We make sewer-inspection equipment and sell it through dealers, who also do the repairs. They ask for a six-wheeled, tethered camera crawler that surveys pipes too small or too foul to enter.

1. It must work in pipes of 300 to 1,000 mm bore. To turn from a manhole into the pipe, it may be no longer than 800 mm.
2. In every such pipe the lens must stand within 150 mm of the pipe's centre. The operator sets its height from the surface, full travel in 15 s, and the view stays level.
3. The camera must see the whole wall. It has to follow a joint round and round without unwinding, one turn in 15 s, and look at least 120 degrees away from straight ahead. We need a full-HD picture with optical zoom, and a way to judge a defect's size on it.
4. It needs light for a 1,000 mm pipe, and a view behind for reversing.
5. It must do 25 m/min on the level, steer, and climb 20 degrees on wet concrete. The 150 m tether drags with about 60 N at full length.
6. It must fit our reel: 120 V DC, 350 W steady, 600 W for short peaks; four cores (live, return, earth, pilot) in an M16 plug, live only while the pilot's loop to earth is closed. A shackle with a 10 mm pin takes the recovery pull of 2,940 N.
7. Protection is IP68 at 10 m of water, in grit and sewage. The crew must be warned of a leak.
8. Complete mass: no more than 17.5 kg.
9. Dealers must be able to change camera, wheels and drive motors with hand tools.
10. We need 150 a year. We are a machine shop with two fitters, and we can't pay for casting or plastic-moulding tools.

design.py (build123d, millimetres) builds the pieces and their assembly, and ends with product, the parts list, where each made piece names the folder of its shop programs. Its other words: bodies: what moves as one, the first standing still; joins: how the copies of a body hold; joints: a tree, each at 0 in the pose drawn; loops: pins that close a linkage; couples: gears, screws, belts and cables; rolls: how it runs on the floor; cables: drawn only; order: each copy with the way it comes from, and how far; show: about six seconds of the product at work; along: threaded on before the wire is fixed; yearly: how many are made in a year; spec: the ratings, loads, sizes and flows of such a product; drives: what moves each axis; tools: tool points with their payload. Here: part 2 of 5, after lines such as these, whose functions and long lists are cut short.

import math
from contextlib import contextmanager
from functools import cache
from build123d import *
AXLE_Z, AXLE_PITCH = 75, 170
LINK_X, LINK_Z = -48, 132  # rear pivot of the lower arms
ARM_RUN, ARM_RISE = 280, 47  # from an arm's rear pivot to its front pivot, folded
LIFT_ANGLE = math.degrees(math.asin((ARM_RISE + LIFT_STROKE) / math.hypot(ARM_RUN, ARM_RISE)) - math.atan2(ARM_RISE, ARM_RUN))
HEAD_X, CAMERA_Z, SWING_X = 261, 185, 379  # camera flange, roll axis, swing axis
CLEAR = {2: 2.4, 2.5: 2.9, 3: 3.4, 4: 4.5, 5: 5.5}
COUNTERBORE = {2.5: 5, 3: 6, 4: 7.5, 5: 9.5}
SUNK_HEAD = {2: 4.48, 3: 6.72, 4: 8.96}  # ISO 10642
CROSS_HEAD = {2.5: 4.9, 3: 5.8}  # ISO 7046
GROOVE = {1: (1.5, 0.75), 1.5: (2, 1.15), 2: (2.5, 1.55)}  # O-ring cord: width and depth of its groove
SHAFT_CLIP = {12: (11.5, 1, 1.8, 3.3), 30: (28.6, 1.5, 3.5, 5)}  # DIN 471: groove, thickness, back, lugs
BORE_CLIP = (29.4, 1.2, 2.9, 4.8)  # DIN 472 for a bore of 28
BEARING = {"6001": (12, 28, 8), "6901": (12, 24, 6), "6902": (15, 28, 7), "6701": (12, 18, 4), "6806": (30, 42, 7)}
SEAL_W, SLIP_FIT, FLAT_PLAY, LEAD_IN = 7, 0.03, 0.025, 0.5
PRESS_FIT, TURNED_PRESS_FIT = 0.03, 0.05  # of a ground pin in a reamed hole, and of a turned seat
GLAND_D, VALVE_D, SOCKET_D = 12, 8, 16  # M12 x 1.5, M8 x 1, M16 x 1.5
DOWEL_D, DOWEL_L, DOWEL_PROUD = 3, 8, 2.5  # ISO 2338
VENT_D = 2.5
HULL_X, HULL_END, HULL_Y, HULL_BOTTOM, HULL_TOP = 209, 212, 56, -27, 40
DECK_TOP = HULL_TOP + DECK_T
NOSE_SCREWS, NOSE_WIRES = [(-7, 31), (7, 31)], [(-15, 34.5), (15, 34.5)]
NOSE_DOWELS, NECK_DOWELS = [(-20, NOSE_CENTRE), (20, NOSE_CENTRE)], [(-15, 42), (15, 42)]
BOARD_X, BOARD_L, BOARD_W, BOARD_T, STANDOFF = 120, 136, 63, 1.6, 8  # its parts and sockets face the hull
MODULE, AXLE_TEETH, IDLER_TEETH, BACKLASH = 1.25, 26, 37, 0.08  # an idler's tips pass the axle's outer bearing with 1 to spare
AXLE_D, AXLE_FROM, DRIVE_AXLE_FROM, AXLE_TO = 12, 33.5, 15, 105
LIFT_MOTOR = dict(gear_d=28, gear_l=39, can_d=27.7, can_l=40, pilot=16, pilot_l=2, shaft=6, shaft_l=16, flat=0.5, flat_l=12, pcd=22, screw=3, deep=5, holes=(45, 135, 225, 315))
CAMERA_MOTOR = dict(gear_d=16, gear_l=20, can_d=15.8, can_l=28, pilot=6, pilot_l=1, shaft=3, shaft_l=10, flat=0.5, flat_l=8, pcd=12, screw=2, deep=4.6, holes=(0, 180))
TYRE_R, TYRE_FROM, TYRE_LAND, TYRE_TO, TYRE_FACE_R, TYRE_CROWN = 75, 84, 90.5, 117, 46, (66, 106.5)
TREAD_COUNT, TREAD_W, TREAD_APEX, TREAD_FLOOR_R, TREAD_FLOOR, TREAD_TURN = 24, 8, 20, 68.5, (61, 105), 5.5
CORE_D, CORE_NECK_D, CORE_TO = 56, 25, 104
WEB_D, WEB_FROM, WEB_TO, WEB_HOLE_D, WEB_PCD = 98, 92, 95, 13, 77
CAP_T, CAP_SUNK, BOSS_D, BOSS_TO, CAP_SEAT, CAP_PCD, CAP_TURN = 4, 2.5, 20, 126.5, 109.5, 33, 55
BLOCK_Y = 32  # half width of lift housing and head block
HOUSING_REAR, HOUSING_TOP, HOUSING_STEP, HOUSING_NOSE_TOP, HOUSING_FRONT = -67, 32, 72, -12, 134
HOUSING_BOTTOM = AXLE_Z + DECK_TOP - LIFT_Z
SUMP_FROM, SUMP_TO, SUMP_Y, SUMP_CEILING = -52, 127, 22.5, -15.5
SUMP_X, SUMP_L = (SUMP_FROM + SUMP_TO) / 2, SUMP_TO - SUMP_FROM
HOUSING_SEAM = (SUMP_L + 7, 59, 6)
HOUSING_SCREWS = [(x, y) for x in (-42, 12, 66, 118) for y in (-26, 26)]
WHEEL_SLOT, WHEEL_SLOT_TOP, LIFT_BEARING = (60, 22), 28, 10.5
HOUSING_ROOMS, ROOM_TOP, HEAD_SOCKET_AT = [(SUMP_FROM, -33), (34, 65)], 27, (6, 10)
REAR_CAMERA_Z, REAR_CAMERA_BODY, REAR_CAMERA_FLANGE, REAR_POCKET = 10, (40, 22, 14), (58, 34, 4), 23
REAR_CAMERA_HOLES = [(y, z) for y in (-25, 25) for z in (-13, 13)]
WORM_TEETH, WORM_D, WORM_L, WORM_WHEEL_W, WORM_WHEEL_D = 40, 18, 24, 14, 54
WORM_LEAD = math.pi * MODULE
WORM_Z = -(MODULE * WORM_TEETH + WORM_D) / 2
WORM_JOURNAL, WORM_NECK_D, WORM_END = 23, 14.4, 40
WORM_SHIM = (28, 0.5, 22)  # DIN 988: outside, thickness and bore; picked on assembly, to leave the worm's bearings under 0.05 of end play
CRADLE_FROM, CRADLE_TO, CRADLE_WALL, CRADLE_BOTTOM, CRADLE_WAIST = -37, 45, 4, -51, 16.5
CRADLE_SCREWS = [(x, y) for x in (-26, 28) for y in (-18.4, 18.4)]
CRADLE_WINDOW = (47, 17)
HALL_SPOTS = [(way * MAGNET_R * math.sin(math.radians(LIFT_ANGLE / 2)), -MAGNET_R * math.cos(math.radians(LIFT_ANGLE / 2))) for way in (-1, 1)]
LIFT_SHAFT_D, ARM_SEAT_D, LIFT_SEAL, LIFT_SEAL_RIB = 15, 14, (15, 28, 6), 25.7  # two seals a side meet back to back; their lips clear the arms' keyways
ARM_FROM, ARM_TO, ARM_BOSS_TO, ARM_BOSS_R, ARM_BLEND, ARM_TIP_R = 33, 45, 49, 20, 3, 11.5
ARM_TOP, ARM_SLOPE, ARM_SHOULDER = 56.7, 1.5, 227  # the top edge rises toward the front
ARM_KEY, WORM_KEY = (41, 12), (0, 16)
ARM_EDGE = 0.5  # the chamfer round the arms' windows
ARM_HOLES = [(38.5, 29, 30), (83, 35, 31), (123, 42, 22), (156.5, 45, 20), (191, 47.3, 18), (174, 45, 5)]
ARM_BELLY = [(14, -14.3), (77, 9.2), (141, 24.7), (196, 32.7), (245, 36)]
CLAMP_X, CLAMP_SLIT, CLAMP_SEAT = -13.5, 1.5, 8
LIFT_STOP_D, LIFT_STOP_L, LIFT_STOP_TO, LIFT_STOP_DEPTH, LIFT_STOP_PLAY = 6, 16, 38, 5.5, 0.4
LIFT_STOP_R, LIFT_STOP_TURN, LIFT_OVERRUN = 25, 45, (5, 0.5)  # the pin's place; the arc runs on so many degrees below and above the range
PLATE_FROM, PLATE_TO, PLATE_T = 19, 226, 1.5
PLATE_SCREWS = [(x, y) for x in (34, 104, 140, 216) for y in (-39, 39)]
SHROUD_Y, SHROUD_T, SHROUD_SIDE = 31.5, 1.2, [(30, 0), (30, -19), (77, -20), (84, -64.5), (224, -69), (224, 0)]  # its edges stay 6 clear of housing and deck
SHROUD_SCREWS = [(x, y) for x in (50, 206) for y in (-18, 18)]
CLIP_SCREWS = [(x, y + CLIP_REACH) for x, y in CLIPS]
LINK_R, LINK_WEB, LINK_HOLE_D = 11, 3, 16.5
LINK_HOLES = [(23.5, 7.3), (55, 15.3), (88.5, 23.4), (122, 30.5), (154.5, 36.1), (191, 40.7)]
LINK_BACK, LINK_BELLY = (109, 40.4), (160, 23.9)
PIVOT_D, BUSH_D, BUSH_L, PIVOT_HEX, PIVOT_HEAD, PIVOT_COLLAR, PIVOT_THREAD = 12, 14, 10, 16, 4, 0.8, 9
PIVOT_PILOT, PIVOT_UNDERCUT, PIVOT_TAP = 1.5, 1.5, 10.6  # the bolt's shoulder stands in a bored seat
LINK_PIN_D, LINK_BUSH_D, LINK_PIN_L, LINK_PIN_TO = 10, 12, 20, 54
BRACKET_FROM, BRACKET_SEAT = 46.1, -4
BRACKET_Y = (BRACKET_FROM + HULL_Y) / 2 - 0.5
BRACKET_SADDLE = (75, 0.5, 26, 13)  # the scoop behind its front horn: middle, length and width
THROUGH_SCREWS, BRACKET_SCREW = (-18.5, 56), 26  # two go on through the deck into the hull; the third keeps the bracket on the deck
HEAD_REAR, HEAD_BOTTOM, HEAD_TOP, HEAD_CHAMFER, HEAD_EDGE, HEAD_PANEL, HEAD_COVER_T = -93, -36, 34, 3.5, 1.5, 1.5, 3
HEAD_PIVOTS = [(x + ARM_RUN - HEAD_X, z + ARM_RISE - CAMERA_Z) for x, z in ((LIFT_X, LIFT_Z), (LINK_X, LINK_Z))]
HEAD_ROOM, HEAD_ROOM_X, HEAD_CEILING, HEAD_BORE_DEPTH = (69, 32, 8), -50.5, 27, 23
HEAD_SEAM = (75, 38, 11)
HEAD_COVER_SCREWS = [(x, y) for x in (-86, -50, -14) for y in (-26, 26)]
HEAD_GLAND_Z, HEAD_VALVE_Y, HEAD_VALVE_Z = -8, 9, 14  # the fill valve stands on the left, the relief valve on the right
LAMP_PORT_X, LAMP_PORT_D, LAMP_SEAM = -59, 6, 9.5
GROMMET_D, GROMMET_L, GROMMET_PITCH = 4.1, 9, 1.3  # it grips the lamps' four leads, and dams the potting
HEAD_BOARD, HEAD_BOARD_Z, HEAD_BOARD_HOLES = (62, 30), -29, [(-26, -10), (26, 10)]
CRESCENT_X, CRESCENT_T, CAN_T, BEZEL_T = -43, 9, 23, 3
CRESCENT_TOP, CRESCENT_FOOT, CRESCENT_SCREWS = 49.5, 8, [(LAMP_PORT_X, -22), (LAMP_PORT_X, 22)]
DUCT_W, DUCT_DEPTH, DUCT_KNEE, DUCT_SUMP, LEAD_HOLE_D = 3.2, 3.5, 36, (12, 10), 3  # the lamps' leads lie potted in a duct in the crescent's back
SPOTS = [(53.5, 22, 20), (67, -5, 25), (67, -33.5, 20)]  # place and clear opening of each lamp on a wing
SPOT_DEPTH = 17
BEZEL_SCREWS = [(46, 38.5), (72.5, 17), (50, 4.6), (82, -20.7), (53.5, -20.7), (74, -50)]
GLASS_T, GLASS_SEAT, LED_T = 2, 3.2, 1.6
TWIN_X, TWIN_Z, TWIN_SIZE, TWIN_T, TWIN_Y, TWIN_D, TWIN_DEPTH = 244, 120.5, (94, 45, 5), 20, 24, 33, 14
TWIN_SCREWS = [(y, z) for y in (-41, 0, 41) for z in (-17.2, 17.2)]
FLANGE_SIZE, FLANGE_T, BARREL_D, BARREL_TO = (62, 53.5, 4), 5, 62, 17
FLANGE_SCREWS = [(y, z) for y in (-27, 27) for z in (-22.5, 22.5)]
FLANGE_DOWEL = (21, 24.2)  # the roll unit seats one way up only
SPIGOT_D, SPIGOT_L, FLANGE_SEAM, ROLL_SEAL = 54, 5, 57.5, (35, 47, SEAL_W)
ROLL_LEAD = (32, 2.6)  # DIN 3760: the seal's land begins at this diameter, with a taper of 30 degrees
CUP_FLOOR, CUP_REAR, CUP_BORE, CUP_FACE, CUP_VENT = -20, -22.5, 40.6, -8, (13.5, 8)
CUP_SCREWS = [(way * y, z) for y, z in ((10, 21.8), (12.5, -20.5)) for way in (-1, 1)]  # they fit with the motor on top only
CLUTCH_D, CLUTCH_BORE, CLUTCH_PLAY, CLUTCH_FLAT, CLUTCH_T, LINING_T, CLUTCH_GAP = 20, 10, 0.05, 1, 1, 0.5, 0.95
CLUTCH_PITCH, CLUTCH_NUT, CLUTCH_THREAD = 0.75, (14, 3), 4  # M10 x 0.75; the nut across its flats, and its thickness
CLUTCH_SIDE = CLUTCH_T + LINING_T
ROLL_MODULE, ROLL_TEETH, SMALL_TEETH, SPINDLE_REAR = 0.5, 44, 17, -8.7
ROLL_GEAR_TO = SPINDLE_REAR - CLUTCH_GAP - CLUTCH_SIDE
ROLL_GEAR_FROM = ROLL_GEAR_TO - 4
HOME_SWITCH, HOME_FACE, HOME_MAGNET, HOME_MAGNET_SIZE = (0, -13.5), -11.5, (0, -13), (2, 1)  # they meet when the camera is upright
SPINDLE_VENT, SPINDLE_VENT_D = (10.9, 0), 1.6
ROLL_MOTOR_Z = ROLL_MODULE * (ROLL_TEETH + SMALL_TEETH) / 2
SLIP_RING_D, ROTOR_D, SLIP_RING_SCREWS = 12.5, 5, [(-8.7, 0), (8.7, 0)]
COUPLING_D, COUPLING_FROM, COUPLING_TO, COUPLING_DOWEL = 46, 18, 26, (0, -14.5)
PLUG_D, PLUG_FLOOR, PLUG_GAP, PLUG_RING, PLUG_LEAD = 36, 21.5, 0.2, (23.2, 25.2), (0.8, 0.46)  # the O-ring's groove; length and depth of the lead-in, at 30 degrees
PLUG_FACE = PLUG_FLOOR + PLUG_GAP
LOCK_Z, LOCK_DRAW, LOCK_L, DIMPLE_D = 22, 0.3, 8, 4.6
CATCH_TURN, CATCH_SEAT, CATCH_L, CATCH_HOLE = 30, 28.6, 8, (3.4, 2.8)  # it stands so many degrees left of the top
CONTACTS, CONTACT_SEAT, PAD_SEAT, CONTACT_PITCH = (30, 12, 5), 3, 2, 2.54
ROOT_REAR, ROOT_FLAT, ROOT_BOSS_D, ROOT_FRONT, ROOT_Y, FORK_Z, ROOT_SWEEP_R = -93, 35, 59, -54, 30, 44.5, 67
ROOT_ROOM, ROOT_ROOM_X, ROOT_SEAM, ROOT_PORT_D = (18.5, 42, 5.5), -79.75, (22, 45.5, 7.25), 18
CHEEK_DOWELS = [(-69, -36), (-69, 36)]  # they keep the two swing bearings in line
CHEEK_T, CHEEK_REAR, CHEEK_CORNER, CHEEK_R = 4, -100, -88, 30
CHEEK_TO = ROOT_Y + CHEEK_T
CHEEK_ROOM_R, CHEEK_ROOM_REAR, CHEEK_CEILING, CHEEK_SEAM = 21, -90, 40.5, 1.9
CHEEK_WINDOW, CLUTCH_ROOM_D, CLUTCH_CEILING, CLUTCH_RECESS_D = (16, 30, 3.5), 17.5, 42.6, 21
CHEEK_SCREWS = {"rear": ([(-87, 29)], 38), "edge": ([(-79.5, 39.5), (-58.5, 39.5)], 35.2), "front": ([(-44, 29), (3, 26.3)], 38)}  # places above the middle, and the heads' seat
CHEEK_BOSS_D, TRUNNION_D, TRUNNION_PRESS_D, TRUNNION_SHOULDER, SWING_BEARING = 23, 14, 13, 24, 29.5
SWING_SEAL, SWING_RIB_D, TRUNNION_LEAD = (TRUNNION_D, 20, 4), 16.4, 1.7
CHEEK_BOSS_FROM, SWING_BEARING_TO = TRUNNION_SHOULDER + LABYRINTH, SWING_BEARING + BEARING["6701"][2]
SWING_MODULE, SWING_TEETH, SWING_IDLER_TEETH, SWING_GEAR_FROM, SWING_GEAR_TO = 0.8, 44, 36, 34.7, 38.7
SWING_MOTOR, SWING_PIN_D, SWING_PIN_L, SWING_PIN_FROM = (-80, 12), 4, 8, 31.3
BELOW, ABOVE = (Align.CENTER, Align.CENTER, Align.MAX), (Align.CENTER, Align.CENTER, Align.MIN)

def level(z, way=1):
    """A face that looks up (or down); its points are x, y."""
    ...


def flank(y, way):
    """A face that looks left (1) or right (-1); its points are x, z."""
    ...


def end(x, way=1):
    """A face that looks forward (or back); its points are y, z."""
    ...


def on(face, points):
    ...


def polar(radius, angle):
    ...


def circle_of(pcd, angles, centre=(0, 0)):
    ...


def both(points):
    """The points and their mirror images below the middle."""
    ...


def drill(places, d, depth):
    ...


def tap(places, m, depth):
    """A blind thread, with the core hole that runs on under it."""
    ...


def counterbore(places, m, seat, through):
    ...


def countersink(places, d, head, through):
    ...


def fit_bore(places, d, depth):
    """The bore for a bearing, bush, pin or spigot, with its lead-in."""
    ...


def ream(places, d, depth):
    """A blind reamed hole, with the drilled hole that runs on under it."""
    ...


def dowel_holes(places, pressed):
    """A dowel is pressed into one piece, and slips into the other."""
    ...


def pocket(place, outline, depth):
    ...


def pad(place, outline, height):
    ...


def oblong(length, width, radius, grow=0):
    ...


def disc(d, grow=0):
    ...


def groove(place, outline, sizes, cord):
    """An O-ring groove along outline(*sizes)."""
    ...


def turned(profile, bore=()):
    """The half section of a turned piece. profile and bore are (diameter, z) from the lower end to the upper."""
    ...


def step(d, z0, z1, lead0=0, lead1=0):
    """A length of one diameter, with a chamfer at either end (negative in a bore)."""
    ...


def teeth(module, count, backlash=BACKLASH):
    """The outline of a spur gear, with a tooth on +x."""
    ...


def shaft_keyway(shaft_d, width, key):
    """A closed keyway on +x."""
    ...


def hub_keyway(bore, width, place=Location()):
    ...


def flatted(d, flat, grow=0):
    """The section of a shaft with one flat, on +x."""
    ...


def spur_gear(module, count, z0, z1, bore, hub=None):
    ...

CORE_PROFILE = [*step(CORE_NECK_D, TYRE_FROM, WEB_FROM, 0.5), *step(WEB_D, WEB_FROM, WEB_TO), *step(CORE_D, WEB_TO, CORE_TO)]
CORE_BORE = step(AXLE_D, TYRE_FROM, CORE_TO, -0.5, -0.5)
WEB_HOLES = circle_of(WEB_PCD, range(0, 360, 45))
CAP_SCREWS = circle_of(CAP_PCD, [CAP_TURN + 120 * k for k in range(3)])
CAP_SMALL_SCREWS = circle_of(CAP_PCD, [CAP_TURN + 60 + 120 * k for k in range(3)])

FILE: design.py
def make_wheel_core():
    with BuildPart() as core:
        revolve(turned(CORE_PROFILE, CORE_BORE), Axis.Z)
        drill(on(level(WEB_TO), WEB_HOLES), WEB_HOLE_D, WEB_TO - WEB_FROM)  # the rubber keys through these
        hub_keyway(AXLE_D, 4)
        tap(on(level(CORE_TO), CAP_SCREWS), 4, 7.2)
        tap(on(level(CORE_TO), CAP_SMALL_SCREWS), 3, 7.3)
    return core.part


def tread():
    """The grooves: they narrow toward the axle and run out on the tyre's outer face."""
    start, beyond = (TYRE_FACE_R + 0.5, TYRE_TO - 1.2), TYRE_R + 2
    with BuildPart() as grooves:
        with BuildSketch(Plane.XZ.rotated((0, 0, TREAD_TURN))):
            with BuildLine():
                Polyline(start, (start[0], TYRE_TO + 1), (beyond, TYRE_TO + 1), (beyond, TYRE_LAND), (TREAD_FLOOR_R, TYRE_LAND))
                Spline((TREAD_FLOOR_R, TYRE_LAND), TREAD_FLOOR, start)
            make_face()
        revolve(axis=Axis.Z)
        with BuildSketch(Plane.XY.offset(TYRE_FROM)):
            with PolarLocations(0, TREAD_COUNT, TREAD_TURN + 180 / TREAD_COUNT):
                Polygon((TREAD_APEX, 0), *both([(2 * TYRE_R - TREAD_APEX, -TREAD_W)]), align=None)
        extrude(amount=TYRE_R, mode=Mode.INTERSECT)
    return grooves.part


@cache
def tyre_body():
    """The tyre as it fills its mould, with the core's room still in it."""
    with BuildPart() as tyre:
        with BuildSketch(Plane.XZ.rotated((0, 0, TREAD_TURN))):
            with BuildLine():
                Polyline((TYRE_FACE_R, TYRE_TO), (CORE_D / 2, TYRE_TO), (CORE_D / 2, TYRE_FROM), (TYRE_R, TYRE_FROM), (TYRE_R, TYRE_LAND))
                ThreePointArc((TYRE_R, TYRE_LAND), TYRE_CROWN, (TYRE_FACE_R, TYRE_TO))
            make_face()
        revolve(axis=Axis.Z)
        add(tread(), mode=Mode.SUBTRACT)
    return tyre.part


def make_tyre():
    with BuildPart() as tyre:
        add(tyre_body())
        with BuildSketch(Plane.XY.offset(WEB_FROM)):
            Circle(WEB_D / 2)
            with Locations(*WEB_HOLES):
                Circle(WEB_HOLE_D / 2, mode=Mode.SUBTRACT)
        extrude(amount=WEB_TO - WEB_FROM, mode=Mode.SUBTRACT)
    return tyre.part


CAP_FACE, BOSS_THREAD = CORE_TO + CAP_T, 10
CAP_PROFILE = [*step(CORE_D - 0.6, CORE_TO, CAP_FACE), *step(BOSS_D, CAP_FACE, BOSS_TO, 0, 0.7)]
CAP_BORE = [*step(AXLE_D, CORE_TO, AXLE_TO), *step(CLEAR[5], AXLE_TO, CAP_SEAT), *step(9, CAP_SEAT, BOSS_TO - BOSS_THREAD), *step(10, BOSS_TO - BOSS_THREAD, BOSS_TO)]


def make_hub_cap():
    """The boss has an M10 x 1 thread for outrigger wheels; the wheel's screw lies at the bottom of it."""
    with BuildPart() as cap:
        revolve(turned(CAP_PROFILE, CAP_BORE), Axis.Z)
        drill(on(level(CAP_FACE), CAP_SCREWS), CLEAR[4], CAP_T)
        counterbore(on(level(CAP_FACE), CAP_SMALL_SCREWS), 3, CAP_SUNK, CAP_T)
    return cap.part


# ================================================================ lift
def lift_stop(y, side):
    """The stop pin's place at that distance from the middle plane."""
    return flank(side * y, side)(*polar(LIFT_STOP_R, LIFT_STOP_TURN))


def make_lift_housing():
    with BuildPart() as housing:
        with BuildSketch(Plane.XZ) as side:
            Polygon((HOUSING_REAR, HOUSING_BOTTOM), (HOUSING_FRONT, HOUSING_BOTTOM), (HOUSING_FRONT, HOUSING_NOSE_TOP), (HOUSING_STEP, HOUSING_NOSE_TOP),
                    (HOUSING_STEP, HOUSING_TOP), (HOUSING_REAR, HOUSING_TOP), align=None)
        extrude(amount=BLOCK_Y, both=True)
        chamfer(housing.faces().sort_by(Axis.Z)[-1].edges(), 3)
        under = level(HOUSING_BOTTOM, -1)
        pocket(under(SUMP_X, 0), oblong(SUMP_L, 2 * SUMP_Y, 7.5), SUMP_CEILING - HOUSING_BOTTOM)
        pocket(under(), oblong(*WHEEL_SLOT, 7.5), WHEEL_SLOT_TOP - HOUSING_BOTTOM)
        for x0, x1 in HOUSING_ROOMS:  # the cables of head and rear camera rise in these
            pocket(under((x0 + x1) / 2, 0), oblong(x1 - x0, 2 * SUMP_Y, 7.5), ROOM_TOP - HOUSING_BOTTOM)
        groove(under(SUMP_X, 0), oblong, HOUSING_SEAM, 1.5)
        tap(on(under, HOUSING_SCREWS), 3, 6)
        tap(on(level(SUMP_CEILING, -1), CRADLE_SCREWS), 4, 10.7)
        for way in (1, -1):
            fit_bore([flank(way * BLOCK_Y, way)()], BEARING["6902"][1], BLOCK_Y)
            drill([flank(way * (LIFT_CLIP + BORE_CLIP[1] + 0.1), way)()], BORE_CLIP[0], BORE_CLIP[1] + 0.1)
            ream([lift_stop(BLOCK_Y, way)], LIFT_STOP_D - PRESS_FIT, BLOCK_Y - LIFT_STOP_TO + LIFT_STOP_L)
        drill([end(HOUSING_STEP)(*HEAD_SOCKET_AT)], SOCKET_D, HOUSING_STEP - HOUSING_ROOMS[1][1])  # M16 x 1.5
        rear = end(HOUSING_REAR, -1)
        pocket(rear(0, REAR_CAMERA_Z), oblong(*REAR_CAMERA_BODY[:2], 5.3, 0.2), REAR_POCKET)
        tap([rear(y, REAR_CAMERA_Z + z) for y, z in REAR_CAMERA_HOLES], 3, 7)
    return housing.part


LIFT_CLIP = LIFT_BEARING + BEARING["6902"][2]
WORM_THRUST = WORM_JOURNAL + BEARING["6001"][2]
WORM_CLIP = WORM_THRUST + WORM_SHIM[1]
WORM_GROOVE = WORM_CLIP + BORE_CLIP[1]  # the outer flank, on which the circlip bears
LIFT_MOTOR_SCREWS = circle_of(LIFT_MOTOR["pcd"], LIFT_MOTOR["holes"], (0, WORM_Z))
HALL_D, HALL_L, HALL_FROM = 3, 10, CRADLE_WINDOW[1] / 2


def make_worm_carrier():
    height = SUMP_CEILING - CRADLE_BOTTOM
    with BuildPart() as carrier:
        with BuildSketch(Plane.XY.offset(CRADLE_BOTTOM)):
            with Locations(((CRADLE_FROM + CRADLE_TO) / 2, 0)):
                Rectangle(CRADLE_TO - CRADLE_FROM, 2 * SUMP_Y - 0.1)
            with Locations(*both([(0, CRADLE_WAIST + 10)])):
                RectangleRounded(34, 20, 5.5, mode=Mode.SUBTRACT)  # room for the sensors' leads
        extrude(amount=height)
        rear = end(CRADLE_FROM, -1)(0, WORM_Z)
        fit_bore([rear], BEARING["6001"][1], CRADLE_TO - CRADLE_WALL - CRADLE_FROM)
        drill([rear], LIFT_MOTOR["pilot"] + SLIP_FIT, CRADLE_TO - CRADLE_FROM)
        drill([end(way * WORM_GROOVE, way)(0, WORM_Z) for way in (1, -1)], BORE_CLIP[0], BORE_CLIP[1] + 0.1)
        drill(on(end(CRADLE_TO), LIFT_MOTOR_SCREWS), CLEAR[3], CRADLE_WALL)
        pocket(level(SUMP_CEILING)(), oblong(*CRADLE_WINDOW, 3.5), 9)
        drill(on(level(SUMP_CEILING), CRADLE_SCREWS), CLEAR[4], height)
        drill(on(flank(CRADLE_WAIST, 1), HALL_SPOTS), HALL_D + 0.1, CRADLE_WAIST - HALL_FROM)
    return carrier.part


WORM_TIP_D, WORM_ROOT_D, WORM_PLAY = WORM_D + 2 * MODULE, WORM_D - 2.5 * MODULE, 0.15
WORM_PROFILE = [*step(AXLE_D, -WORM_THRUST, -WORM_JOURNAL, 0.4), *step(WORM_NECK_D, -WORM_JOURNAL, -WORM_L / 2), *step(WORM_TIP_D, -WORM_L / 2, WORM_L / 2, 1.5, 1.5),
                *step(WORM_NECK_D, WORM_L / 2, WORM_JOURNAL), *step(AXLE_D, WORM_JOURNAL, WORM_END, 0, 0.4)]
WORM_BORE_DEPTH = 13


def worm_gap(radius):
    """Half the width of the thread's gap at that radius."""
    return (WORM_LEAD / 2 + WORM_PLAY) / 2 + (radius - WORM_D / 2) * math.tan(math.radians(20))


def make_worm():
    """Single start, right-handed; its lead angle of 4 degrees holds the lift without a brake.
    It floats on the gearhead's flatted shaft, so that its thrust, 720 N rated and 1200 N peak, goes through its own bearings only."""
    root, out = WORM_ROOT_D / 2, WORM_TIP_D / 2 + 0.2
    with BuildPart() as turn:
        with BuildLine():
            Helix(WORM_LEAD, WORM_LEAD, WORM_D / 2)
        with BuildSketch(Plane.XZ):
            Polygon((root, -worm_gap(root)), (out, -worm_gap(out)), (out, worm_gap(out)), (root, worm_gap(root)), align=None)
        sweep(is_frenet=True)
    with BuildPart() as worm:
        add(Rot(0, 0, 90) * Solid.revolve(turned(WORM_PROFILE).face(), 360, Axis.Z))
        for k in range(-4, 4):
            add(Pos(0, 0, k * WORM_LEAD) * turn.part, mode=Mode.SUBTRACT)
        pocket(level(WORM_END)() * Rot(0, 0, 180), flatted(LIFT_MOTOR["shaft"], LIFT_MOTOR["flat"], FLAT_PLAY), WORM_BORE_DEPTH)
        fit_bore([level(WORM_END)()], LIFT_MOTOR["shaft"] + 2 * FLAT_PLAY, 2 * LEAD_IN)
    return worm.part


WORM_WHEEL_HUB = (19, -LIFT_BEARING, LIFT_BEARING)
MAGNET_D, MAGNET_T = 3, 2


def worm_wheel_gap(z):
    """The section of a tooth gap at that distance from the wheel's middle: it follows the worm round its throat, and along its lead."""
    rise = lambda radius: radius - math.sqrt(radius**2 - z**2)
    pitch, pressure = MODULE * WORM_TEETH / 2, math.radians(20)
    root, rim = pitch - 1.25 * MODULE + rise(WORM_TIP_D / 2 + 0.25 * MODULE), WORM_WHEEL_D / 2 + 0.5
    involute = lambda r: math.tan(angle := math.acos(min(pitch * math.cos(pressure) / r, 1))) - angle
    half = lambda r: math.degrees((WORM_LEAD / 4 + BACKLASH - rise(WORM_TIP_D / 2) * math.tan(pressure)) / pitch + involute(r) - involute(pitch))
    twist = (180 + math.degrees(math.asin(z / (WORM_TIP_D / 2 - MODULE / 2)))) / WORM_TEETH
    left, right = ([Vector(*polar(r, twist + way * half(r)), z) for r in (root, (root + rim) / 2, rim)] for way in (1, -1))
    return Wire([Edge.make_three_point_arc(*left), Edge.make_line(left[2], right[2]), Edge.make_three_point_arc(*right[::-1]), Edge.make_line(right[0], left[0])])


def make_worm_wheel():
    """Its throat wraps the worm, so that the two touch along a line: 330 MPa at 18 N m and 420 at 30, in gear grease."""
    with BuildPart() as wheel:
        with BuildSketch(Plane.XZ):
            Rectangle(WORM_WHEEL_D / 2, WORM_WHEEL_W, align=(Align.MIN, Align.CENTER))
            with Locations((-WORM_Z, 0)):
                Circle(WORM_D / 2 - MODULE, mode=Mode.SUBTRACT)
        revolve(axis=Axis.Z)
        with PolarLocations(0, WORM_TEETH):
            add(Solid.make_loft([worm_wheel_gap(k * (WORM_WHEEL_W + 0.2) / 4) for k in range(-2, 3)]), mode=Mode.SUBTRACT)
        revolve(turned(step(*WORM_WHEEL_HUB)), Axis.Z)
        revolve(turned(step(LIFT_SHAFT_D, -LIFT_BEARING, LIFT_BEARING, -0.3, -0.3)), Axis.Z, mode=Mode.SUBTRACT)
        hub_keyway(LIFT_SHAFT_D, 5)
        drill([level(-WORM_WHEEL_W / 2, -1)(*HALL_SPOTS[0])], MAGNET_D + 0.1, MAGNET_T)
    return wheel.part


def lift_shaft_profile(stock=0):
    """stock: what is left on the diameter of bearing seats and seal lands, for grinding."""
    half = [(LIFT_SHAFT_D + stock, ARM_FROM - 1.5), *step(ARM_SEAT_D, ARM_FROM - 0.1, ARM_BOSS_TO, 0, 0.8)]
    return [(d, -z) for d, z in half[::-1]] + half


LIFT_KEYS = ((LIFT_SHAFT_D, WORM_KEY), (ARM_SEAT_D, ARM_KEY), (ARM_SEAT_D, (-ARM_KEY[0], ARM_KEY[1])))


def make_lift_shaft():
    with BuildPart() as shaft:
        revolve(turned(lift_shaft_profile()), Axis.Z)
        for d, key in LIFT_KEYS:
            shaft_keyway(d, 5, key)
    return shaft.part


ARM_BACK = Pos(0, 0, ARM_TOP) * Rot(0, -ARM_SLOPE, 0)


def upper_arm_outline():
    tip, shoulder = (ARM_RUN, ARM_RISE), (ARM_SHOULDER, ARM_TOP + ARM_SHOULDER * math.tan(math.radians(ARM_SLOPE)))
    with BuildSketch() as outline:
        with BuildLine():
            Polyline((0, 0), (0, ARM_TOP), shoulder, (ARM_SHOULDER + 5, ARM_RISE + ARM_TIP_R), (ARM_RUN, ARM_RISE + ARM_TIP_R))
            CenterArc(tip, ARM_TIP_R, 90, -180)
            Line((ARM_RUN, ARM_RISE - ARM_TIP_R), ARM_BELLY[4])
            ThreePointArc(*ARM_BELLY[2:])
            ThreePointArc(*ARM_BELLY[:3])
            Line(ARM_BELLY[0], (0, 0))
        make_face()
        Circle(ARM_BOSS_R)
        fillet(outline.vertices().sort_by_distance((0, ARM_TOP))[0], 16)
        fillet(outline.vertices().sort_by_distance(shoulder)[:2], 6)
        fillet(outline.vertices().sort_by_distance((0, ARM_BOSS_R))[0], 6)
        for x, z, d in ARM_HOLES[:5]:
            with Locations((x, z)):
                Circle(d / 2, mode=Mode.SUBTRACT)
        with Locations((ARM_HOLES[0][0] + 13, ARM_HOLES[0][1] + 10)):
            Circle(6)  # the lug in the first window
        fillet(outline.vertices().sort_by_distance((ARM_HOLES[0][0] + 13, ARM_HOLES[0][1] + 10))[:2], 3.2)
    return outline.sketch

@cache
def make_right_upper_arm():
    outside = flank(-ARM_TO, -1)
    with BuildPart() as boss:
        with BuildSketch(Plane.XY):
            with Locations((0, -ARM_TO)):
                Rectangle(ARM_BOSS_R + ARM_BLEND, ARM_BLEND, align=(Align.MIN, Align.MAX))
            with Locations((ARM_BOSS_R + ARM_BLEND, -ARM_TO - ARM_BLEND)):
                Circle(ARM_BLEND, mode=Mode.SUBTRACT)
        revolve(axis=Axis.Y)
        extrude(outside() * upper_arm_outline(), ARM_BLEND, dir=(0, -1, 0), mode=Mode.INTERSECT)
        pad(outside(), disc(2 * ARM_BOSS_R), ARM_BOSS_TO - ARM_TO)
    with BuildSketch() as stop_arc:
        SlotArc(Edge.make_circle(LIFT_STOP_R, start_angle=LIFT_STOP_TURN - LIFT_ANGLE - LIFT_OVERRUN[1], end_angle=LIFT_STOP_TURN + LIFT_OVERRUN[0]), LIFT_STOP_D + LIFT_STOP_PLAY)
    with BuildPart() as arm:
        pad(flank(-ARM_FROM, -1)(), upper_arm_outline(), ARM_TO - ARM_FROM)
        add(boss.part)
        pocket(flank(-ARM_FROM - LIFT_STOP_DEPTH, -1)(), stop_arc.sketch, LIFT_STOP_DEPTH)
        for x, z, d in ARM_HOLES[1:5]:
            countersink([outside(x, z)], d, d + 2 * ARM_EDGE, ARM_TO - ARM_FROM)
        drill([outside(*ARM_HOLES[5][:2])], ARM_HOLES[5][2], ARM_TO - ARM_FROM)
        fit_bore([flank(-ARM_FROM, 1)(ARM_RUN, ARM_RISE)], BUSH_D, ARM_TO - ARM_FROM)
        drill([flank(-ARM_BOSS_TO, -1)()], ARM_SEAT_D, ARM_BOSS_TO - ARM_FROM)
        hub_keyway(ARM_SEAT_D, 5, Location(Plane.XZ))
        Box(ARM_BOSS_R + 1, 4 * ARM_BOSS_TO, CLAMP_SLIT, align=(Align.MAX, Align.CENTER, Align.CENTER), mode=Mode.SUBTRACT)
        clamp = level(ARM_BOSS_R)(CLAMP_X, -ARM_KEY[0])
        counterbore([clamp], 4, ARM_BOSS_R - CLAMP_SEAT, ARM_BOSS_R)
        drill([clamp], 4, 2 * ARM_BOSS_R)
        tap([ARM_BACK * Pos(x, y) for x, y in PLATE_SCREWS if y < 0], 2.5, 7.3)
    return arm.part


def make_left_upper_arm():
    return mirror(make_right_upper_arm(), Plane.XZ)


def lower_arm_outline(grow=0):
    tip = (ARM_RUN, ARM_RISE)
    back = [polar(LINK_R + grow, 108), (LINK_BACK[0], LINK_BACK[1] + grow), (ARM_RUN, ARM_RISE + ARM_TIP_R + grow)]
    belly = [polar(LINK_R + grow, -75), (LINK_BELLY[0], LINK_BELLY[1] - grow), (ARM_RUN, ARM_RISE - ARM_TIP_R - grow)]
    with BuildSketch() as outline:
        with BuildLine():
            ThreePointArc(*back)
            ThreePointArc(*belly)
            ThreePointArc(back[0], (-LINK_R - grow, 0), belly[0])
            ThreePointArc(back[2], (tip[0] + ARM_TIP_R + grow, tip[1]), belly[2])
        make_face()
    return outline.sketch


@cache
def make_right_lower_arm():
    outside, thick = flank(-ARM_TO, -1), ARM_TO - ARM_FROM
    with BuildSketch() as channel:  # hollowed from the inside, between the two bushes
        add(lower_arm_outline(-2.2))
        with Locations((0, 0), (ARM_RUN, ARM_RISE)):
            Rectangle(24, 60, mode=Mode.SUBTRACT)
        fillet(channel.vertices(), 4)
    with BuildPart() as arm:
        pad(flank(-ARM_FROM, -1)(), lower_arm_outline(), thick)
        pocket(flank(-ARM_TO + LINK_WEB, -1)(), channel.sketch, thick - LINK_WEB)
        countersink(on(outside, LINK_HOLES), LINK_HOLE_D, LINK_HOLE_D + 2 * ARM_EDGE, thick)
        fit_bore([outside()], LINK_BUSH_D, thick)
        fit_bore([flank(-ARM_FROM, 1)(ARM_RUN, ARM_RISE)], BUSH_D, thick)
    return arm.part


def make_left_lower_arm():
    return mirror(make_right_lower_arm(), Plane.XZ)


def make_top_plate():
    with BuildPart() as plate:
        pad(level(0)((PLATE_FROM + PLATE_TO) / 2, 0), oblong(PLATE_TO - PLATE_FROM, 2 * ARM_TO, 2), PLATE_T)
        countersink(on(level(PLATE_T), PLATE_SCREWS + SHROUD_SCREWS + CLIP_SCREWS), CLEAR[2.5], CROSS_HEAD[2.5], PLATE_T)
    return plate.part


def make_cable_shroud():
    """It hangs under the top plate, between the arms, and guards the loop of the head's cable."""
    depth = 2 * min(z for _, z in SHROUD_SIDE)
    with BuildPart() as shroud:
        with BuildSketch(Plane.YZ):
            with Locations((0, depth / 2)):
                RectangleRounded(2 * SHROUD_Y, -depth, 2 * SHROUD_T)
                RectangleRounded(2 * (SHROUD_Y - SHROUD_T), -depth - 2 * SHROUD_T, SHROUD_T, mode=Mode.SUBTRACT)
        extrude(amount=PLATE_TO)
        with BuildSketch(Plane.XZ) as side:
            Polygon(*SHROUD_SIDE, align=None)
            fillet([v for v in side.vertices() if v.Y < 0], 4)
        extrude(amount=SHROUD_Y + 1, both=True, mode=Mode.INTERSECT)
        drill(on(level(0), SHROUD_SCREWS + CLIP_SCREWS), CLEAR[2.5], SHROUD_T)
    return shroud.part


BRACKET_FOOT = AXLE_Z + DECK_TOP - LINK_Z


@cache
def make_right_bracket():
    with BuildPart() as bracket:
        with BuildSketch(Plane.XZ.offset(BRACKET_FROM)) as side:
            Polygon((-27, BRACKET_FOOT), (104, BRACKET_FOOT), (94, 4), (85, 4), (85, 0), (16, 0), (8, 10), (-8, 10), (-16, 0), (-27, 0), align=None)
            fillet([v for v in side.vertices() if v.Y > BRACKET_FOOT + 1 and -20 < v.X < 80 or v.X == 94], 5.5)
            with Locations(BRACKET_SADDLE[:2]):
                SlotOverall(*BRACKET_SADDLE[2:], mode=Mode.SUBTRACT)
        extrude(amount=HULL_Y - BRACKET_FROM)
        fit_bore([flank(-BRACKET_FROM, 1)()], LINK_PIN_D - PRESS_FIT, LINK_PIN_TO - BRACKET_FROM)  # blind, so that the pin is captive
        drill([flank(-BRACKET_FROM, 1)()], 4, HULL_Y - BRACKET_FROM)  # for a punch
        counterbore([level(10)(x, -BRACKET_Y) for x in (*THROUGH_SCREWS, BRACKET_SCREW)], 4, 10 - BRACKET_SEAT, 10 - BRACKET_FOOT)
    return bracket.part


def make_left_bracket():
    return mirror(make_right_bracket(), Plane.XZ)


PIVOT_SEAT = BLOCK_Y - PIVOT_PILOT
PIVOT_GRIP = ARM_TO - PIVOT_SEAT + 0.2
PIVOT_PROFILE = [*step(8, -PIVOT_THREAD, -PIVOT_UNDERCUT, 0.7), *step(6.6, -PIVOT_UNDERCUT, 0), *step(PIVOT_D - 0.04, 0, PIVOT_GRIP, 0.2), *step(18.4, PIVOT_GRIP, PIVOT_GRIP + PIVOT_HEAD, 0, 1.2)]


def make_pivot_bolt():
    """Its shoulder seats in the head block at z = 0, on 55 mm2. The thread is M8 x 1, tightened to 10 N m: 6.3 kN, and 115 MPa on the seat."""
    with BuildPart() as bolt:
        revolve(turned(PIVOT_PROFILE), Axis.Z)
        with BuildSketch(Plane.XY.offset(PIVOT_GRIP + PIVOT_COLLAR)):
            Circle(PIVOT_HEX)
            RegularPolygon(PIVOT_HEX / 2, 6, major_radius=False, mode=Mode.SUBTRACT)
        extrude(amount=PIVOT_HEAD, mode=Mode.SUBTRACT)
    return bolt.part


# ================================================================ head block and lamps
def make_head_block():
    with BuildSketch() as panel:  # the sunk panel on each side
        Polygon((-52, 25.5), (-10, 25.5), (-6, 20), (-6, -33), (-27, -33), (-52, -22), align=None)
        fillet(panel.vertices(), 3.5)
        with Locations(HEAD_PIVOTS[1]):
            Circle(10, mode=Mode.SUBTRACT)
    with BuildPart() as block:
        with Locations((HEAD_REAR / 2, 0, HEAD_BOTTOM)):
            Box(-HEAD_REAR, 2 * BLOCK_Y, HEAD_TOP - HEAD_BOTTOM, align=ABOVE)
        chamfer(block.edges().filter_by(Axis.X).group_by(Axis.Z)[-1], HEAD_CHAMFER)
        chamfer(block.edges().filter_by(Axis.Z).group_by(Axis.X)[-1], HEAD_EDGE)
        chamfer(block.faces().sort_by(Axis.Z)[-1].edges().sort_by(Axis.X)[-1], HEAD_EDGE)
        under = level(HEAD_BOTTOM, -1)
        pocket(under(HEAD_ROOM_X, 0), oblong(*HEAD_ROOM), HEAD_CEILING - HEAD_BOTTOM)
        groove(under(HEAD_ROOM_X, 0), oblong, HEAD_SEAM, 1.5)
        tap(on(under, HEAD_COVER_SCREWS), 3, 6)
        fit_bore([end(0)()], SPIGOT_D, HEAD_BORE_DEPTH)
        groove(end(0)(), disc, (FLANGE_SEAM,), 1)
        tap(on(end(0), FLANGE_SCREWS), 3, 6)
        dowel_holes([end(0)(*FLANGE_DOWEL)], pressed=True)
        for side in (1, -1):
            pocket(flank(side * BLOCK_Y - HEAD_PANEL * (side > 0), -1)(), panel.sketch, HEAD_PANEL)
            drill(on(flank(side * BLOCK_Y, side), HEAD_PIVOTS), PIVOT_D, PIVOT_PILOT)
            tap(on(flank(side * PIVOT_SEAT, side), HEAD_PIVOTS), 8, PIVOT_TAP)
        wall = HEAD_ROOM_X - HEAD_ROOM[0] / 2 - HEAD_REAR
        drill([end(HEAD_REAR, -1)(0, HEAD_GLAND_Z)], GLAND_D, wall)  # M12 x 1.5
        drill([end(HEAD_REAR, -1)(way * HEAD_VALVE_Y, HEAD_VALVE_Z) for way in (1, -1)], VALVE_D, wall + 2)  # M8 x 1; they break out in the room's round corners
        tap(on(level(HEAD_TOP), CRESCENT_SCREWS), 4, 9.2)
        drill([level(HEAD_TOP)(LAMP_PORT_X, 0)], LAMP_PORT_D, HEAD_TOP - HEAD_CEILING)  # passes the crescent's plugs
        groove(level(HEAD_TOP)(LAMP_PORT_X, 0), disc, (LAMP_SEAM,), 1.5)
    return block.part


HEAD_BOARD_SCREWS = [(HEAD_ROOM_X + x, y) for x, y in HEAD_BOARD_HOLES]


def make_head_cover():
    with BuildPart() as cover:
        pad(level(HEAD_BOTTOM - HEAD_COVER_T)(HEAD_REAR / 2, 0), oblong(-HEAD_REAR, 2 * BLOCK_Y, 3), HEAD_COVER_T)
        pad(level(HEAD_BOTTOM)(HEAD_ROOM_X, 0), oblong(*HEAD_ROOM, -0.1), 2)
        with Locations(*on(level(HEAD_BOTTOM), HEAD_BOARD_SCREWS)):
            Cylinder(3, HEAD_BOARD_Z - HEAD_BOTTOM, align=ABOVE)
        tap(on(level(HEAD_BOARD_Z), HEAD_BOARD_SCREWS), 2.5, 5.2)
        countersink(on(level(HEAD_BOTTOM - HEAD_COVER_T, -1), HEAD_COVER_SCREWS), CLEAR[3], SUNK_HEAD[3], HEAD_COVER_T)
    return cover.part


def make_head_board():
    with BuildPart() as board:
        pad(Location(), oblong(*HEAD_BOARD, 3), BOARD_T)
        drill(on(level(BOARD_T), HEAD_BOARD_HOLES), 2.7, BOARD_T)
    return board.part


WING_RIM = [(63.5, 39.5), (88, -10), (80, -52.5)]
WING_EDGE = [(80, -52.5), (73.5, -57.5), (48.5, -44), (49, -7), (46, 6), (34.5, 17)]
ALL_SPOTS = [(side * y, z, d) for side in (-1, 1) for y, z, d in SPOTS]
ALL_BEZEL_SCREWS = [(side * y, z) for side in (-1, 1) for y, z in BEZEL_SCREWS]


def wing(inner):
    """The left half of the crescent, closed by the points of inner, which end on the arch."""
    arch_r = (WING_RIM[0][0] ** 2 + (CRESCENT_TOP - WING_RIM[0][1]) ** 2) / (2 * (CRESCENT_TOP - WING_RIM[0][1]))
    crest = (inner[-1], CRESCENT_TOP - arch_r + math.sqrt(arch_r**2 - inner[-1] ** 2))
    with BuildSketch() as outline:
        with BuildLine():
            ThreePointArc(*WING_RIM)
            Polyline(*WING_EDGE, *inner[:-1], crest)
            RadiusArc(crest, WING_RIM[0], arch_r)
        make_face()
        for corner, radius in ((WING_RIM[0], 22), (WING_EDGE[0], 5), (WING_EDGE[1], 5), (WING_EDGE[2], 14), (WING_EDGE[3], 20), (WING_EDGE[4], 8)):
            fillet(outline.vertices().sort_by_distance(corner)[0], radius)
    return outline


def lamp_well(place, opening, depth):
    """The bore for LED and reflector, and the seat for the window on its O-ring."""
    drill([place], opening + 3.5, GLASS_SEAT)
    drill([place], opening, depth)


DUCT_Z = HEAD_TOP + CRESCENT_FOOT / 2
DUCT = [(0, DUCT_Z), (DUCT_KNEE, DUCT_Z), *[spot[:2] for spot in SPOTS]]


def band(points, width):
    """A band of that width along the points and their mirror images."""
    with BuildSketch() as outline:
        for a, b in zip(points, points[1:]):
            with Locations(Location(((a[0] + b[0]) / 2, (a[1] + b[1]) / 2), math.degrees(math.atan2(b[1] - a[1], b[0] - a[0])))):
                SlotCenterToCenter(math.dist(a, b), width)
        mirror(about=Plane.YZ)
    return outline.sketch


def duct_room():
    """The duct, the sump in its middle from which the leads go down into the head block, and the hole to each lamp."""
    back = level(-CAN_T)
    with BuildPart() as room:
        pad(back(), band(DUCT, DUCT_W), DUCT_DEPTH)
        pad(back(0, DUCT_Z), oblong(DUCT_SUMP[0], DUCT_W, 1.55), DUCT_SUMP[1])
        for y, z, _ in ALL_SPOTS:
            pad(back(y, z), disc(LEAD_HOLE_D), CAN_T - SPOT_DEPTH)
    return room.part


def make_crescent():
    """Its face lies on z = 0; x is the crawler's y."""
    half = wing([(BLOCK_Y + 1, 20), (BLOCK_Y + 1, HEAD_TOP), (0, HEAD_TOP), 0]).sketch
    with BuildSketch() as front:
        add(half)
        mirror(about=Plane.YZ)
        fillet([v for v in front.vertices() if abs(abs(v.X) - BLOCK_Y - 1) + abs(v.Y - HEAD_TOP) < 0.01], 3.2)
    with BuildSketch() as cans:
        for y, z, d in ALL_SPOTS:
            with Locations((y, z)):
                Circle(d / 2 + (3 if d < 25 else 3.5))
        with Locations(*[(side * (SPOTS[0][0] + SPOTS[1][0]) / 2, (SPOTS[0][1] + SPOTS[1][1]) / 2 + 1.3) for side in (-1, 1)]):
            Circle(9)  # a web between the two upper cans
        fillet([v for v in cans.vertices() if all(abs(v.Y - z) > 1 for _, z, _ in SPOTS)], 3.2)
        add(band(DUCT[:3], CRESCENT_FOOT))  # the foot behind the arch
        fillet([v for v in cans.vertices() if 35 < abs(v.X) < SPOTS[0][0] and SPOTS[0][1] + 1 < v.Y < DUCT_Z - 1 and abs(math.dist((abs(v.X), v.Y), SPOTS[0][:2]) - 13) < 0.01
                or abs(v.Y - HEAD_TOP) < 0.01 and abs(v.X) > 1], 3.2)
    sole = flank(HEAD_TOP, -1)
    with BuildPart() as lamp:
        pad(level(-CRESCENT_T)(), front.sketch, CRESCENT_T)
        pad(level(-CAN_T)(), cans.sketch, CAN_T - CRESCENT_T)
        add(duct_room(), mode=Mode.SUBTRACT)
        drill([sole(0, LAMP_PORT_X - CRESCENT_X)], GROMMET_D, CRESCENT_FOOT / 2)
        drill([sole(y, x - CRESCENT_X) for x, y in CRESCENT_SCREWS], CLEAR[4], CRESCENT_FOOT)
        for y, z, d in ALL_SPOTS:
            lamp_well(level(0)(y, z), d, SPOT_DEPTH)
        tap(on(level(0), ALL_BEZEL_SCREWS), 3, 5.8)
    return lamp.part


@cache
def make_left_bezel():
    with BuildSketch() as front:
        add(wing([(35, 28), 42]).sketch)
        for corner in (WING_EDGE[5], (35, 28)):
            fillet(front.vertices().sort_by_distance(corner)[0], 10)
    with BuildPart() as bezel:
        pad(Location(), front.sketch, BEZEL_T)
        chamfer(bezel.faces().sort_by(Axis.Z)[-1].edges(), 0.5)
        for y, z, d in SPOTS:
            countersink([level(BEZEL_T)(y, z)], d, d + 5, BEZEL_T)
        countersink(on(level(BEZEL_T), BEZEL_SCREWS), CLEAR[3], CROSS_HEAD[3], BEZEL_T)
    return bezel.part


def make_right_bezel():
    return mirror(make_left_bezel(), Plane.YZ)


TWIN_DROP = AXLE_Z - TWIN_Z


def make_twin_lamp():
    """Its back lies on z = 0; x is the crawler's y."""
    with BuildPart() as lamp:
        pad(Location(), oblong(*TWIN_SIZE), TWIN_T)
        chamfer(lamp.faces().sort_by(Axis.Z)[0].edges(), 0.8)
        for y in (-TWIN_Y, TWIN_Y):
            lamp_well(level(TWIN_T)(y, 0), TWIN_D, TWIN_DEPTH)
        tap(on(level(TWIN_T), TWIN_SCREWS), 3, 5.8)
        tap([level(0, -1)(y, z + TWIN_DROP) for y, z in NOSE_SCREWS], 4, 8.2)
        drill([level(0, -1)(y, z + TWIN_DROP) for y, z in NOSE_WIRES], 3, TWIN_T - TWIN_DEPTH)
        dowel_holes([level(0, -1)(y, z + TWIN_DROP) for y, z in NECK_DOWELS], pressed=False)
    return lamp.part


def make_twin_bezel():
    with BuildPart() as bezel:
        pad(Location(), oblong(*TWIN_SIZE), BEZEL_T)
        chamfer(bezel.faces().sort_by(Axis.Z)[-1].edges(), 0.8)
        countersink([level(BEZEL_T)(y, 0) for y in (-TWIN_Y, TWIN_Y)], TWIN_D, TWIN_D + 5, BEZEL_T)
        countersink(on(level(BEZEL_T), TWIN_SCREWS), CLEAR[3], CROSS_HEAD[3], BEZEL_T)
    return bezel.part


# ================================================================ roll unit; z runs forward from the camera flange, x is the crawler's y
ROLL_BEARING = BEARING["6806"]
ROLL_SHOULDER = 2 * ROLL_BEARING[2] - SPIGOT_L
FLANGE_BLANK_D = 79.2
COLLAR_PROFILE = [*step(SPIGOT_D - 0.05, CUP_FACE, 0, 0.5), *step(FLANGE_BLANK_D, 0, FLANGE_T), *step(BARREL_D, FLANGE_T, BARREL_TO, 0, 1)]
COLLAR_BORE = [*step(ROLL_BEARING[1], CUP_FACE, ROLL_SHOULDER, -0.4), *step(39, ROLL_SHOULDER, BARREL_TO - SEAL_W), *step(ROLL_SEAL[1], BARREL_TO - SEAL_W, BARREL_TO, 0, -0.5)]


def make_collar():
    with BuildPart() as collar:
        revolve(turned(COLLAR_PROFILE, COLLAR_BORE), Axis.Z)
        with BuildSketch(Plane.XY.offset(CUP_FACE)) as flange:
            RectangleRounded(FLANGE_SIZE[0] + 0.6, *FLANGE_SIZE[1:])
            Circle(BARREL_D / 2 + 0.1)
            fillet([v for v in flange.vertices() if abs(v.X) < 20], 5.5)
        extrude(amount=BARREL_TO - CUP_FACE, mode=Mode.INTERSECT)
        countersink(on(level(FLANGE_T), FLANGE_SCREWS), CLEAR[3], CROSS_HEAD[3], FLANGE_T)
        dowel_holes([level(0, -1)(*FLANGE_DOWEL)], pressed=False)
        tap(on(level(CUP_FACE, -1), CUP_SCREWS), 2.5, 6.3)
    return collar.part


CUP_PROFILE = [*step(SPIGOT_D - 0.4, CUP_REAR, CUP_FACE, 0.5), *step(ROLL_BEARING[1] - 0.03, CUP_FACE, -SPIGOT_L)]
CUP_INSIDE = [*step(SLIP_RING_D + 0.1, CUP_REAR, CUP_FLOOR), *step(CUP_BORE, CUP_FLOOR, -SPIGOT_L)]
ROLL_MOTOR_SCREWS = circle_of(CAMERA_MOTOR["pcd"], CAMERA_MOTOR["holes"], (0, ROLL_MOTOR_Z))


def make_motor_cup():
    """Its rim centres it in the bearings' seat, and holds their outer rings."""
    floor = CUP_FLOOR - CUP_REAR
    with BuildPart() as cup:
        revolve(turned(CUP_PROFILE, CUP_INSIDE), Axis.Z)
        drill(on(level(CUP_FACE), CUP_SCREWS), CLEAR[2.5], CUP_FACE - CUP_REAR)
        drill([level(CUP_FLOOR)(0, ROLL_MOTOR_Z)], CAMERA_MOTOR["pilot"] + 0.1, floor)
        countersink(on(level(CUP_FLOOR), ROLL_MOTOR_SCREWS), CLEAR[2], SUNK_HEAD[2], floor)
        drill(on(level(CUP_FLOOR), SLIP_RING_SCREWS), 2, floor)
        drill([level(CUP_FLOOR)(*HOME_SWITCH)], HALL_D + 0.1, floor)
        drill([level(CUP_FLOOR)(*CUP_VENT)], VENT_D, floor)
    return cup.part


ROLL_CLIP = -SPIGOT_L - SHAFT_CLIP[30][1]


def clutch_stub(shoulder, nut):
    """The flatted end of a shaft, from its shoulder through the nut whose near face lies at nut."""
    way = math.copysign(1, nut - shoulder)
    tip = nut + way * CLUTCH_NUT[1]
    return [(CLUTCH_BORE, shoulder), (CLUTCH_BORE, tip - way * 0.4), (CLUTCH_BORE - 0.8, tip)]


def clutch_flat(stub):
    low, high = sorted((stub[0][1], stub[-1][1]))
    with Locations((CLUTCH_BORE / 2 - CLUTCH_FLAT, 0, low)):
        Box(CLUTCH_BORE, CLUTCH_BORE, high - low, align=(Align.MIN, Align.CENTER, Align.MIN), mode=Mode.SUBTRACT)


def make_clutch_plate():
    with BuildPart() as plate:
        pad(Location(), disc(CLUTCH_D), CLUTCH_T)
        pocket(level(CLUTCH_T)(), flatted(CLUTCH_BORE, CLUTCH_FLAT, FLAT_PLAY), CLUTCH_T)
    return plate.part


ROLL_NUT = ROLL_GEAR_FROM - CLUTCH_SIDE
SPINDLE_STUB, SPINDLE_ROOM, NOSE_D = clutch_stub(SPINDLE_REAR, ROLL_NUT), (24, -4), COUPLING_D - 0.04
SPINDLE_PROFILE = [*SPINDLE_STUB[::-1], *step(ROLL_BEARING[0], SPINDLE_REAR, ROLL_CLIP - 0.1, 0.4), *step(SHAFT_CLIP[30][0], ROLL_CLIP - 0.1, -SPIGOT_L),
                   *step(ROLL_BEARING[0], -SPIGOT_L, ROLL_SHOULDER), (ROLL_LEAD[0], ROLL_SHOULDER), *step(ROLL_SEAL[0], ROLL_SHOULDER + ROLL_LEAD[1], COUPLING_FROM),
                   *step(NOSE_D, COUPLING_FROM, COUPLING_TO, 0, 0.8)]
PLUG_BORE, PLUG_GROOVE_D = PLUG_D + 0.2, PLUG_D + 2 * GROOVE[1.5][1]
SPINDLE_BORE = [*step(ROTOR_D + 0.1, SPINDLE_STUB[-1][1], SPINDLE_ROOM[1]), *step(*SPINDLE_ROOM, PLUG_FLOOR), *step(PLUG_BORE, PLUG_FLOOR, PLUG_RING[0]),
                *step(PLUG_GROOVE_D, *PLUG_RING), *step(PLUG_BORE, PLUG_RING[1], COUPLING_TO, 0, -0.3)]


def catch(radius):
    """The catch screw's place at that distance from the roll axis."""
    return Rot(0, 0, -CATCH_TURN) * flank(radius, 1)(0, LOCK_Z - LOCK_DRAW)


def make_spindle():
    floor = level(PLUG_FLOOR)
    with BuildPart() as spindle:
        revolve(turned(SPINDLE_PROFILE, SPINDLE_BORE), Axis.Z)
        clutch_flat(SPINDLE_STUB)
        pocket(floor(), oblong(*CONTACTS, 0.1), CONTACT_SEAT)
        dowel_holes([floor(*COUPLING_DOWEL)], pressed=False)
        countersink([flank(way * NOSE_D / 2, way)(0, LOCK_Z - LOCK_DRAW) for way in (1, -1)], 1.5, DIMPLE_D, 3)
        drill([catch(NOSE_D / 2)], *CATCH_HOLE)
        drill([level(SPINDLE_REAR, -1)(*SPINDLE_VENT)], SPINDLE_VENT_D, SPINDLE_ROOM[1] - SPINDLE_REAR)  # lets the fill air past the slip ring, into fork and lens housing
        drill([level(SPINDLE_REAR, -1)(*HOME_MAGNET)], HOME_MAGNET_SIZE[0] + 0.1, HOME_MAGNET_SIZE[1])
    return spindle.part


def make_roll_gear():
    return spur_gear(ROLL_MODULE, ROLL_TEETH, ROLL_GEAR_FROM, ROLL_GEAR_TO, CLUTCH_BORE + CLUTCH_PLAY)


def flatted_gear(module, count, z0, z1, bore, flat):
    with BuildPart() as gear:
        pad(level(z0)(), teeth(module, count, BACKLASH * module), z1 - z0)
        pocket(level(z1)(), flatted(bore, flat, FLAT_PLAY), z1 - z0)
    return gear.part


ROLL_PINION, SWING_PINION = (ROLL_GEAR_FROM - 3.5, ROLL_GEAR_TO + 0.2), (SWING_GEAR_FROM - 0.2, SWING_GEAR_TO - 0.2)


def make_roll_pinion():
    return flatted_gear(ROLL_MODULE, SMALL_TEETH, *ROLL_PINION, CAMERA_MOTOR["shaft"], CAMERA_MOTOR["flat"])


# ================================================================ fork; the cheeks' z runs outward from the fork's middle plane
ROOT_MOUTH, ROOT_FLOOR, ROOT_PLUG, LOCK_X = (HEAD_X + z - SWING_X for z in (COUPLING_FROM, COUPLING_TO, PLUG_FACE, LOCK_Z))
COUPLING = end(HEAD_X - SWING_X)()  # the roll unit's axes


def make_fork_root():
    mouth = math.sqrt(ROOT_SWEEP_R**2 - ROOT_FRONT**2)
    half = [(ROOT_FRONT, mouth), (ROOT_FRONT, FORK_Z), (CHEEK_CORNER, FORK_Z), (ROOT_REAR, ROOT_FLAT)]
    with BuildPart() as root:
        with BuildSketch(Plane.XZ):
            with BuildLine():
                Polyline(*half, *[(x, -z) for x, z in half[::-1]])
                ThreePointArc((ROOT_FRONT, -mouth), (-ROOT_SWEEP_R, 0), half[0])  # the lens housing swings through here
            make_face()
        extrude(amount=ROOT_Y, both=True)
        pad(end(ROOT_REAR, -1)(), disc(ROOT_BOSS_D), ROOT_REAR - ROOT_MOUTH)
        pocket(flank(ROOT_Y, 1)(ROOT_ROOM_X, 0), oblong(*ROOT_ROOM), 2 * ROOT_Y)
        for side in (1, -1):
            face = flank(side * ROOT_Y, side)
            groove(face(ROOT_ROOM_X, 0), oblong, ROOT_SEAM, 1)
            tap(on(face, both(CHEEK_SCREWS["rear"][0] + CHEEK_SCREWS["edge"][0])), 3, 8.8)
            dowel_holes(on(face, CHEEK_DOWELS), pressed=True)
        face, wall = end(ROOT_PLUG, -1), ROOT_ROOM_X - ROOT_ROOM[0] / 2 - ROOT_PLUG
        fit_bore([end(ROOT_MOUTH, -1)()], COUPLING_D, ROOT_FLOOR - ROOT_MOUTH)
        revolve(COUPLING * turned([(PLUG_D - 2 * PLUG_LEAD[1], PLUG_FACE), *step(PLUG_D, PLUG_FACE + PLUG_LEAD[0], COUPLING_TO)]), Axis.X)
        pocket(face(), oblong(*CONTACTS, 0.1), PAD_SEAT)
        drill([face()], ROOT_PORT_D, wall)
        dowel_holes([face(*COUPLING_DOWEL)], pressed=True)
        drill([COUPLING * catch(ROOT_BOSS_D / 2)], COUNTERBORE[3], ROOT_BOSS_D / 2 - CATCH_SEAT)
        drill([COUPLING * catch(ROOT_BOSS_D / 2)], 3, CATCH_L)
        drill([level(way * ROOT_BOSS_D / 2, way)(LOCK_X, 0) for way in (1, -1)], 4, LOCK_L)
    return root.part


def cheek_outline():
    with BuildSketch() as outline:
        with BuildLine():
            ThreePointArc((CHEEK_CORNER, FORK_Z), (CHEEK_REAR, 0), (CHEEK_CORNER, -FORK_Z))
            for way in (1, -1):
                Line((CHEEK_CORNER, way * FORK_Z), (ROOT_FRONT, way * FORK_Z))
                ThreePointArc((ROOT_FRONT, way * FORK_Z), (-38.5, way * 35.3), (-20, way * (CHEEK_R + 1)))
                Line((-20, way * (CHEEK_R + 1)), (0, way * CHEEK_R))
            CenterArc((0, 0), CHEEK_R, -90, 180)
        make_face()
    return outline.sketch


def cheek_room(grow=0):
    with BuildSketch() as outline:
        Rectangle(grow - CHEEK_ROOM_REAR, 2 * (CHEEK_ROOM_R + grow), align=(Align.MAX, Align.CENTER))
        fillet(outline.vertices().group_by(Axis.X)[0], 6 + grow)
        Circle(CHEEK_ROOM_R + grow)
    return outline.sketch


def cheek_seam(grow=0):
    return cheek_room(CHEEK_SEAM + grow)

def swing_train():
    """Trunnion wheel, two idlers and motor pinion: x, z and teeth."""
    first = (-SWING_MODULE * (SWING_TEETH + SWING_IDLER_TEETH) / 2, 0)
    a, b, span = SWING_MODULE * SWING_IDLER_TEETH, SWING_MODULE * (SWING_IDLER_TEETH + SMALL_TEETH) / 2, math.dist(first, SWING_MOTOR)
    angle = math.degrees(math.atan2(SWING_MOTOR[1], SWING_MOTOR[0] - first[0]) + math.acos((a * a + span * span - b * b) / (2 * a * span)))
    return [(0, 0, SWING_TEETH), (*first, SWING_IDLER_TEETH), (*circle_of(2 * a, [angle], first)[0], SWING_IDLER_TEETH), (*SWING_MOTOR, SMALL_TEETH)]


SWING_TRAIN = swing_train()
SWING_IDLERS = [gear[:2] for gear in SWING_TRAIN[1:3]]
SWING_MOTOR_SCREWS = circle_of(CAMERA_MOTOR["pcd"], (90, 270), SWING_MOTOR)


def cheek_plate():
    outside = level(CHEEK_TO)
    with BuildPart() as cheek:
        pad(level(ROOT_Y)(), cheek_outline(), CHEEK_T)
        pad(level(CHEEK_BOSS_FROM)(), disc(CHEEK_BOSS_D), ROOT_Y - CHEEK_BOSS_FROM)
        drill([outside()], CLUTCH_RECESS_D, CHEEK_TO - SWING_BEARING_TO)
        fit_bore([level(SWING_BEARING_TO)()], *BEARING["6701"][1:])
        fit_bore([level(CHEEK_BOSS_FROM, -1)()], *SWING_SEAL[1:])
        drill([outside()], SWING_RIB_D, CHEEK_TO - CHEEK_BOSS_FROM)
        groove(outside(), cheek_seam, (), 1)
        drill(on(outside, both(CHEEK_SCREWS["rear"][0] + CHEEK_SCREWS["edge"][0])), CLEAR[3], CHEEK_T)
        drill(on(outside, both(CHEEK_SCREWS["front"][0])), 3, CHEEK_T)
        drill(on(outside, CHEEK_DOWELS), DOWEL_D + SLIP_FIT, CHEEK_T)
    return cheek.part
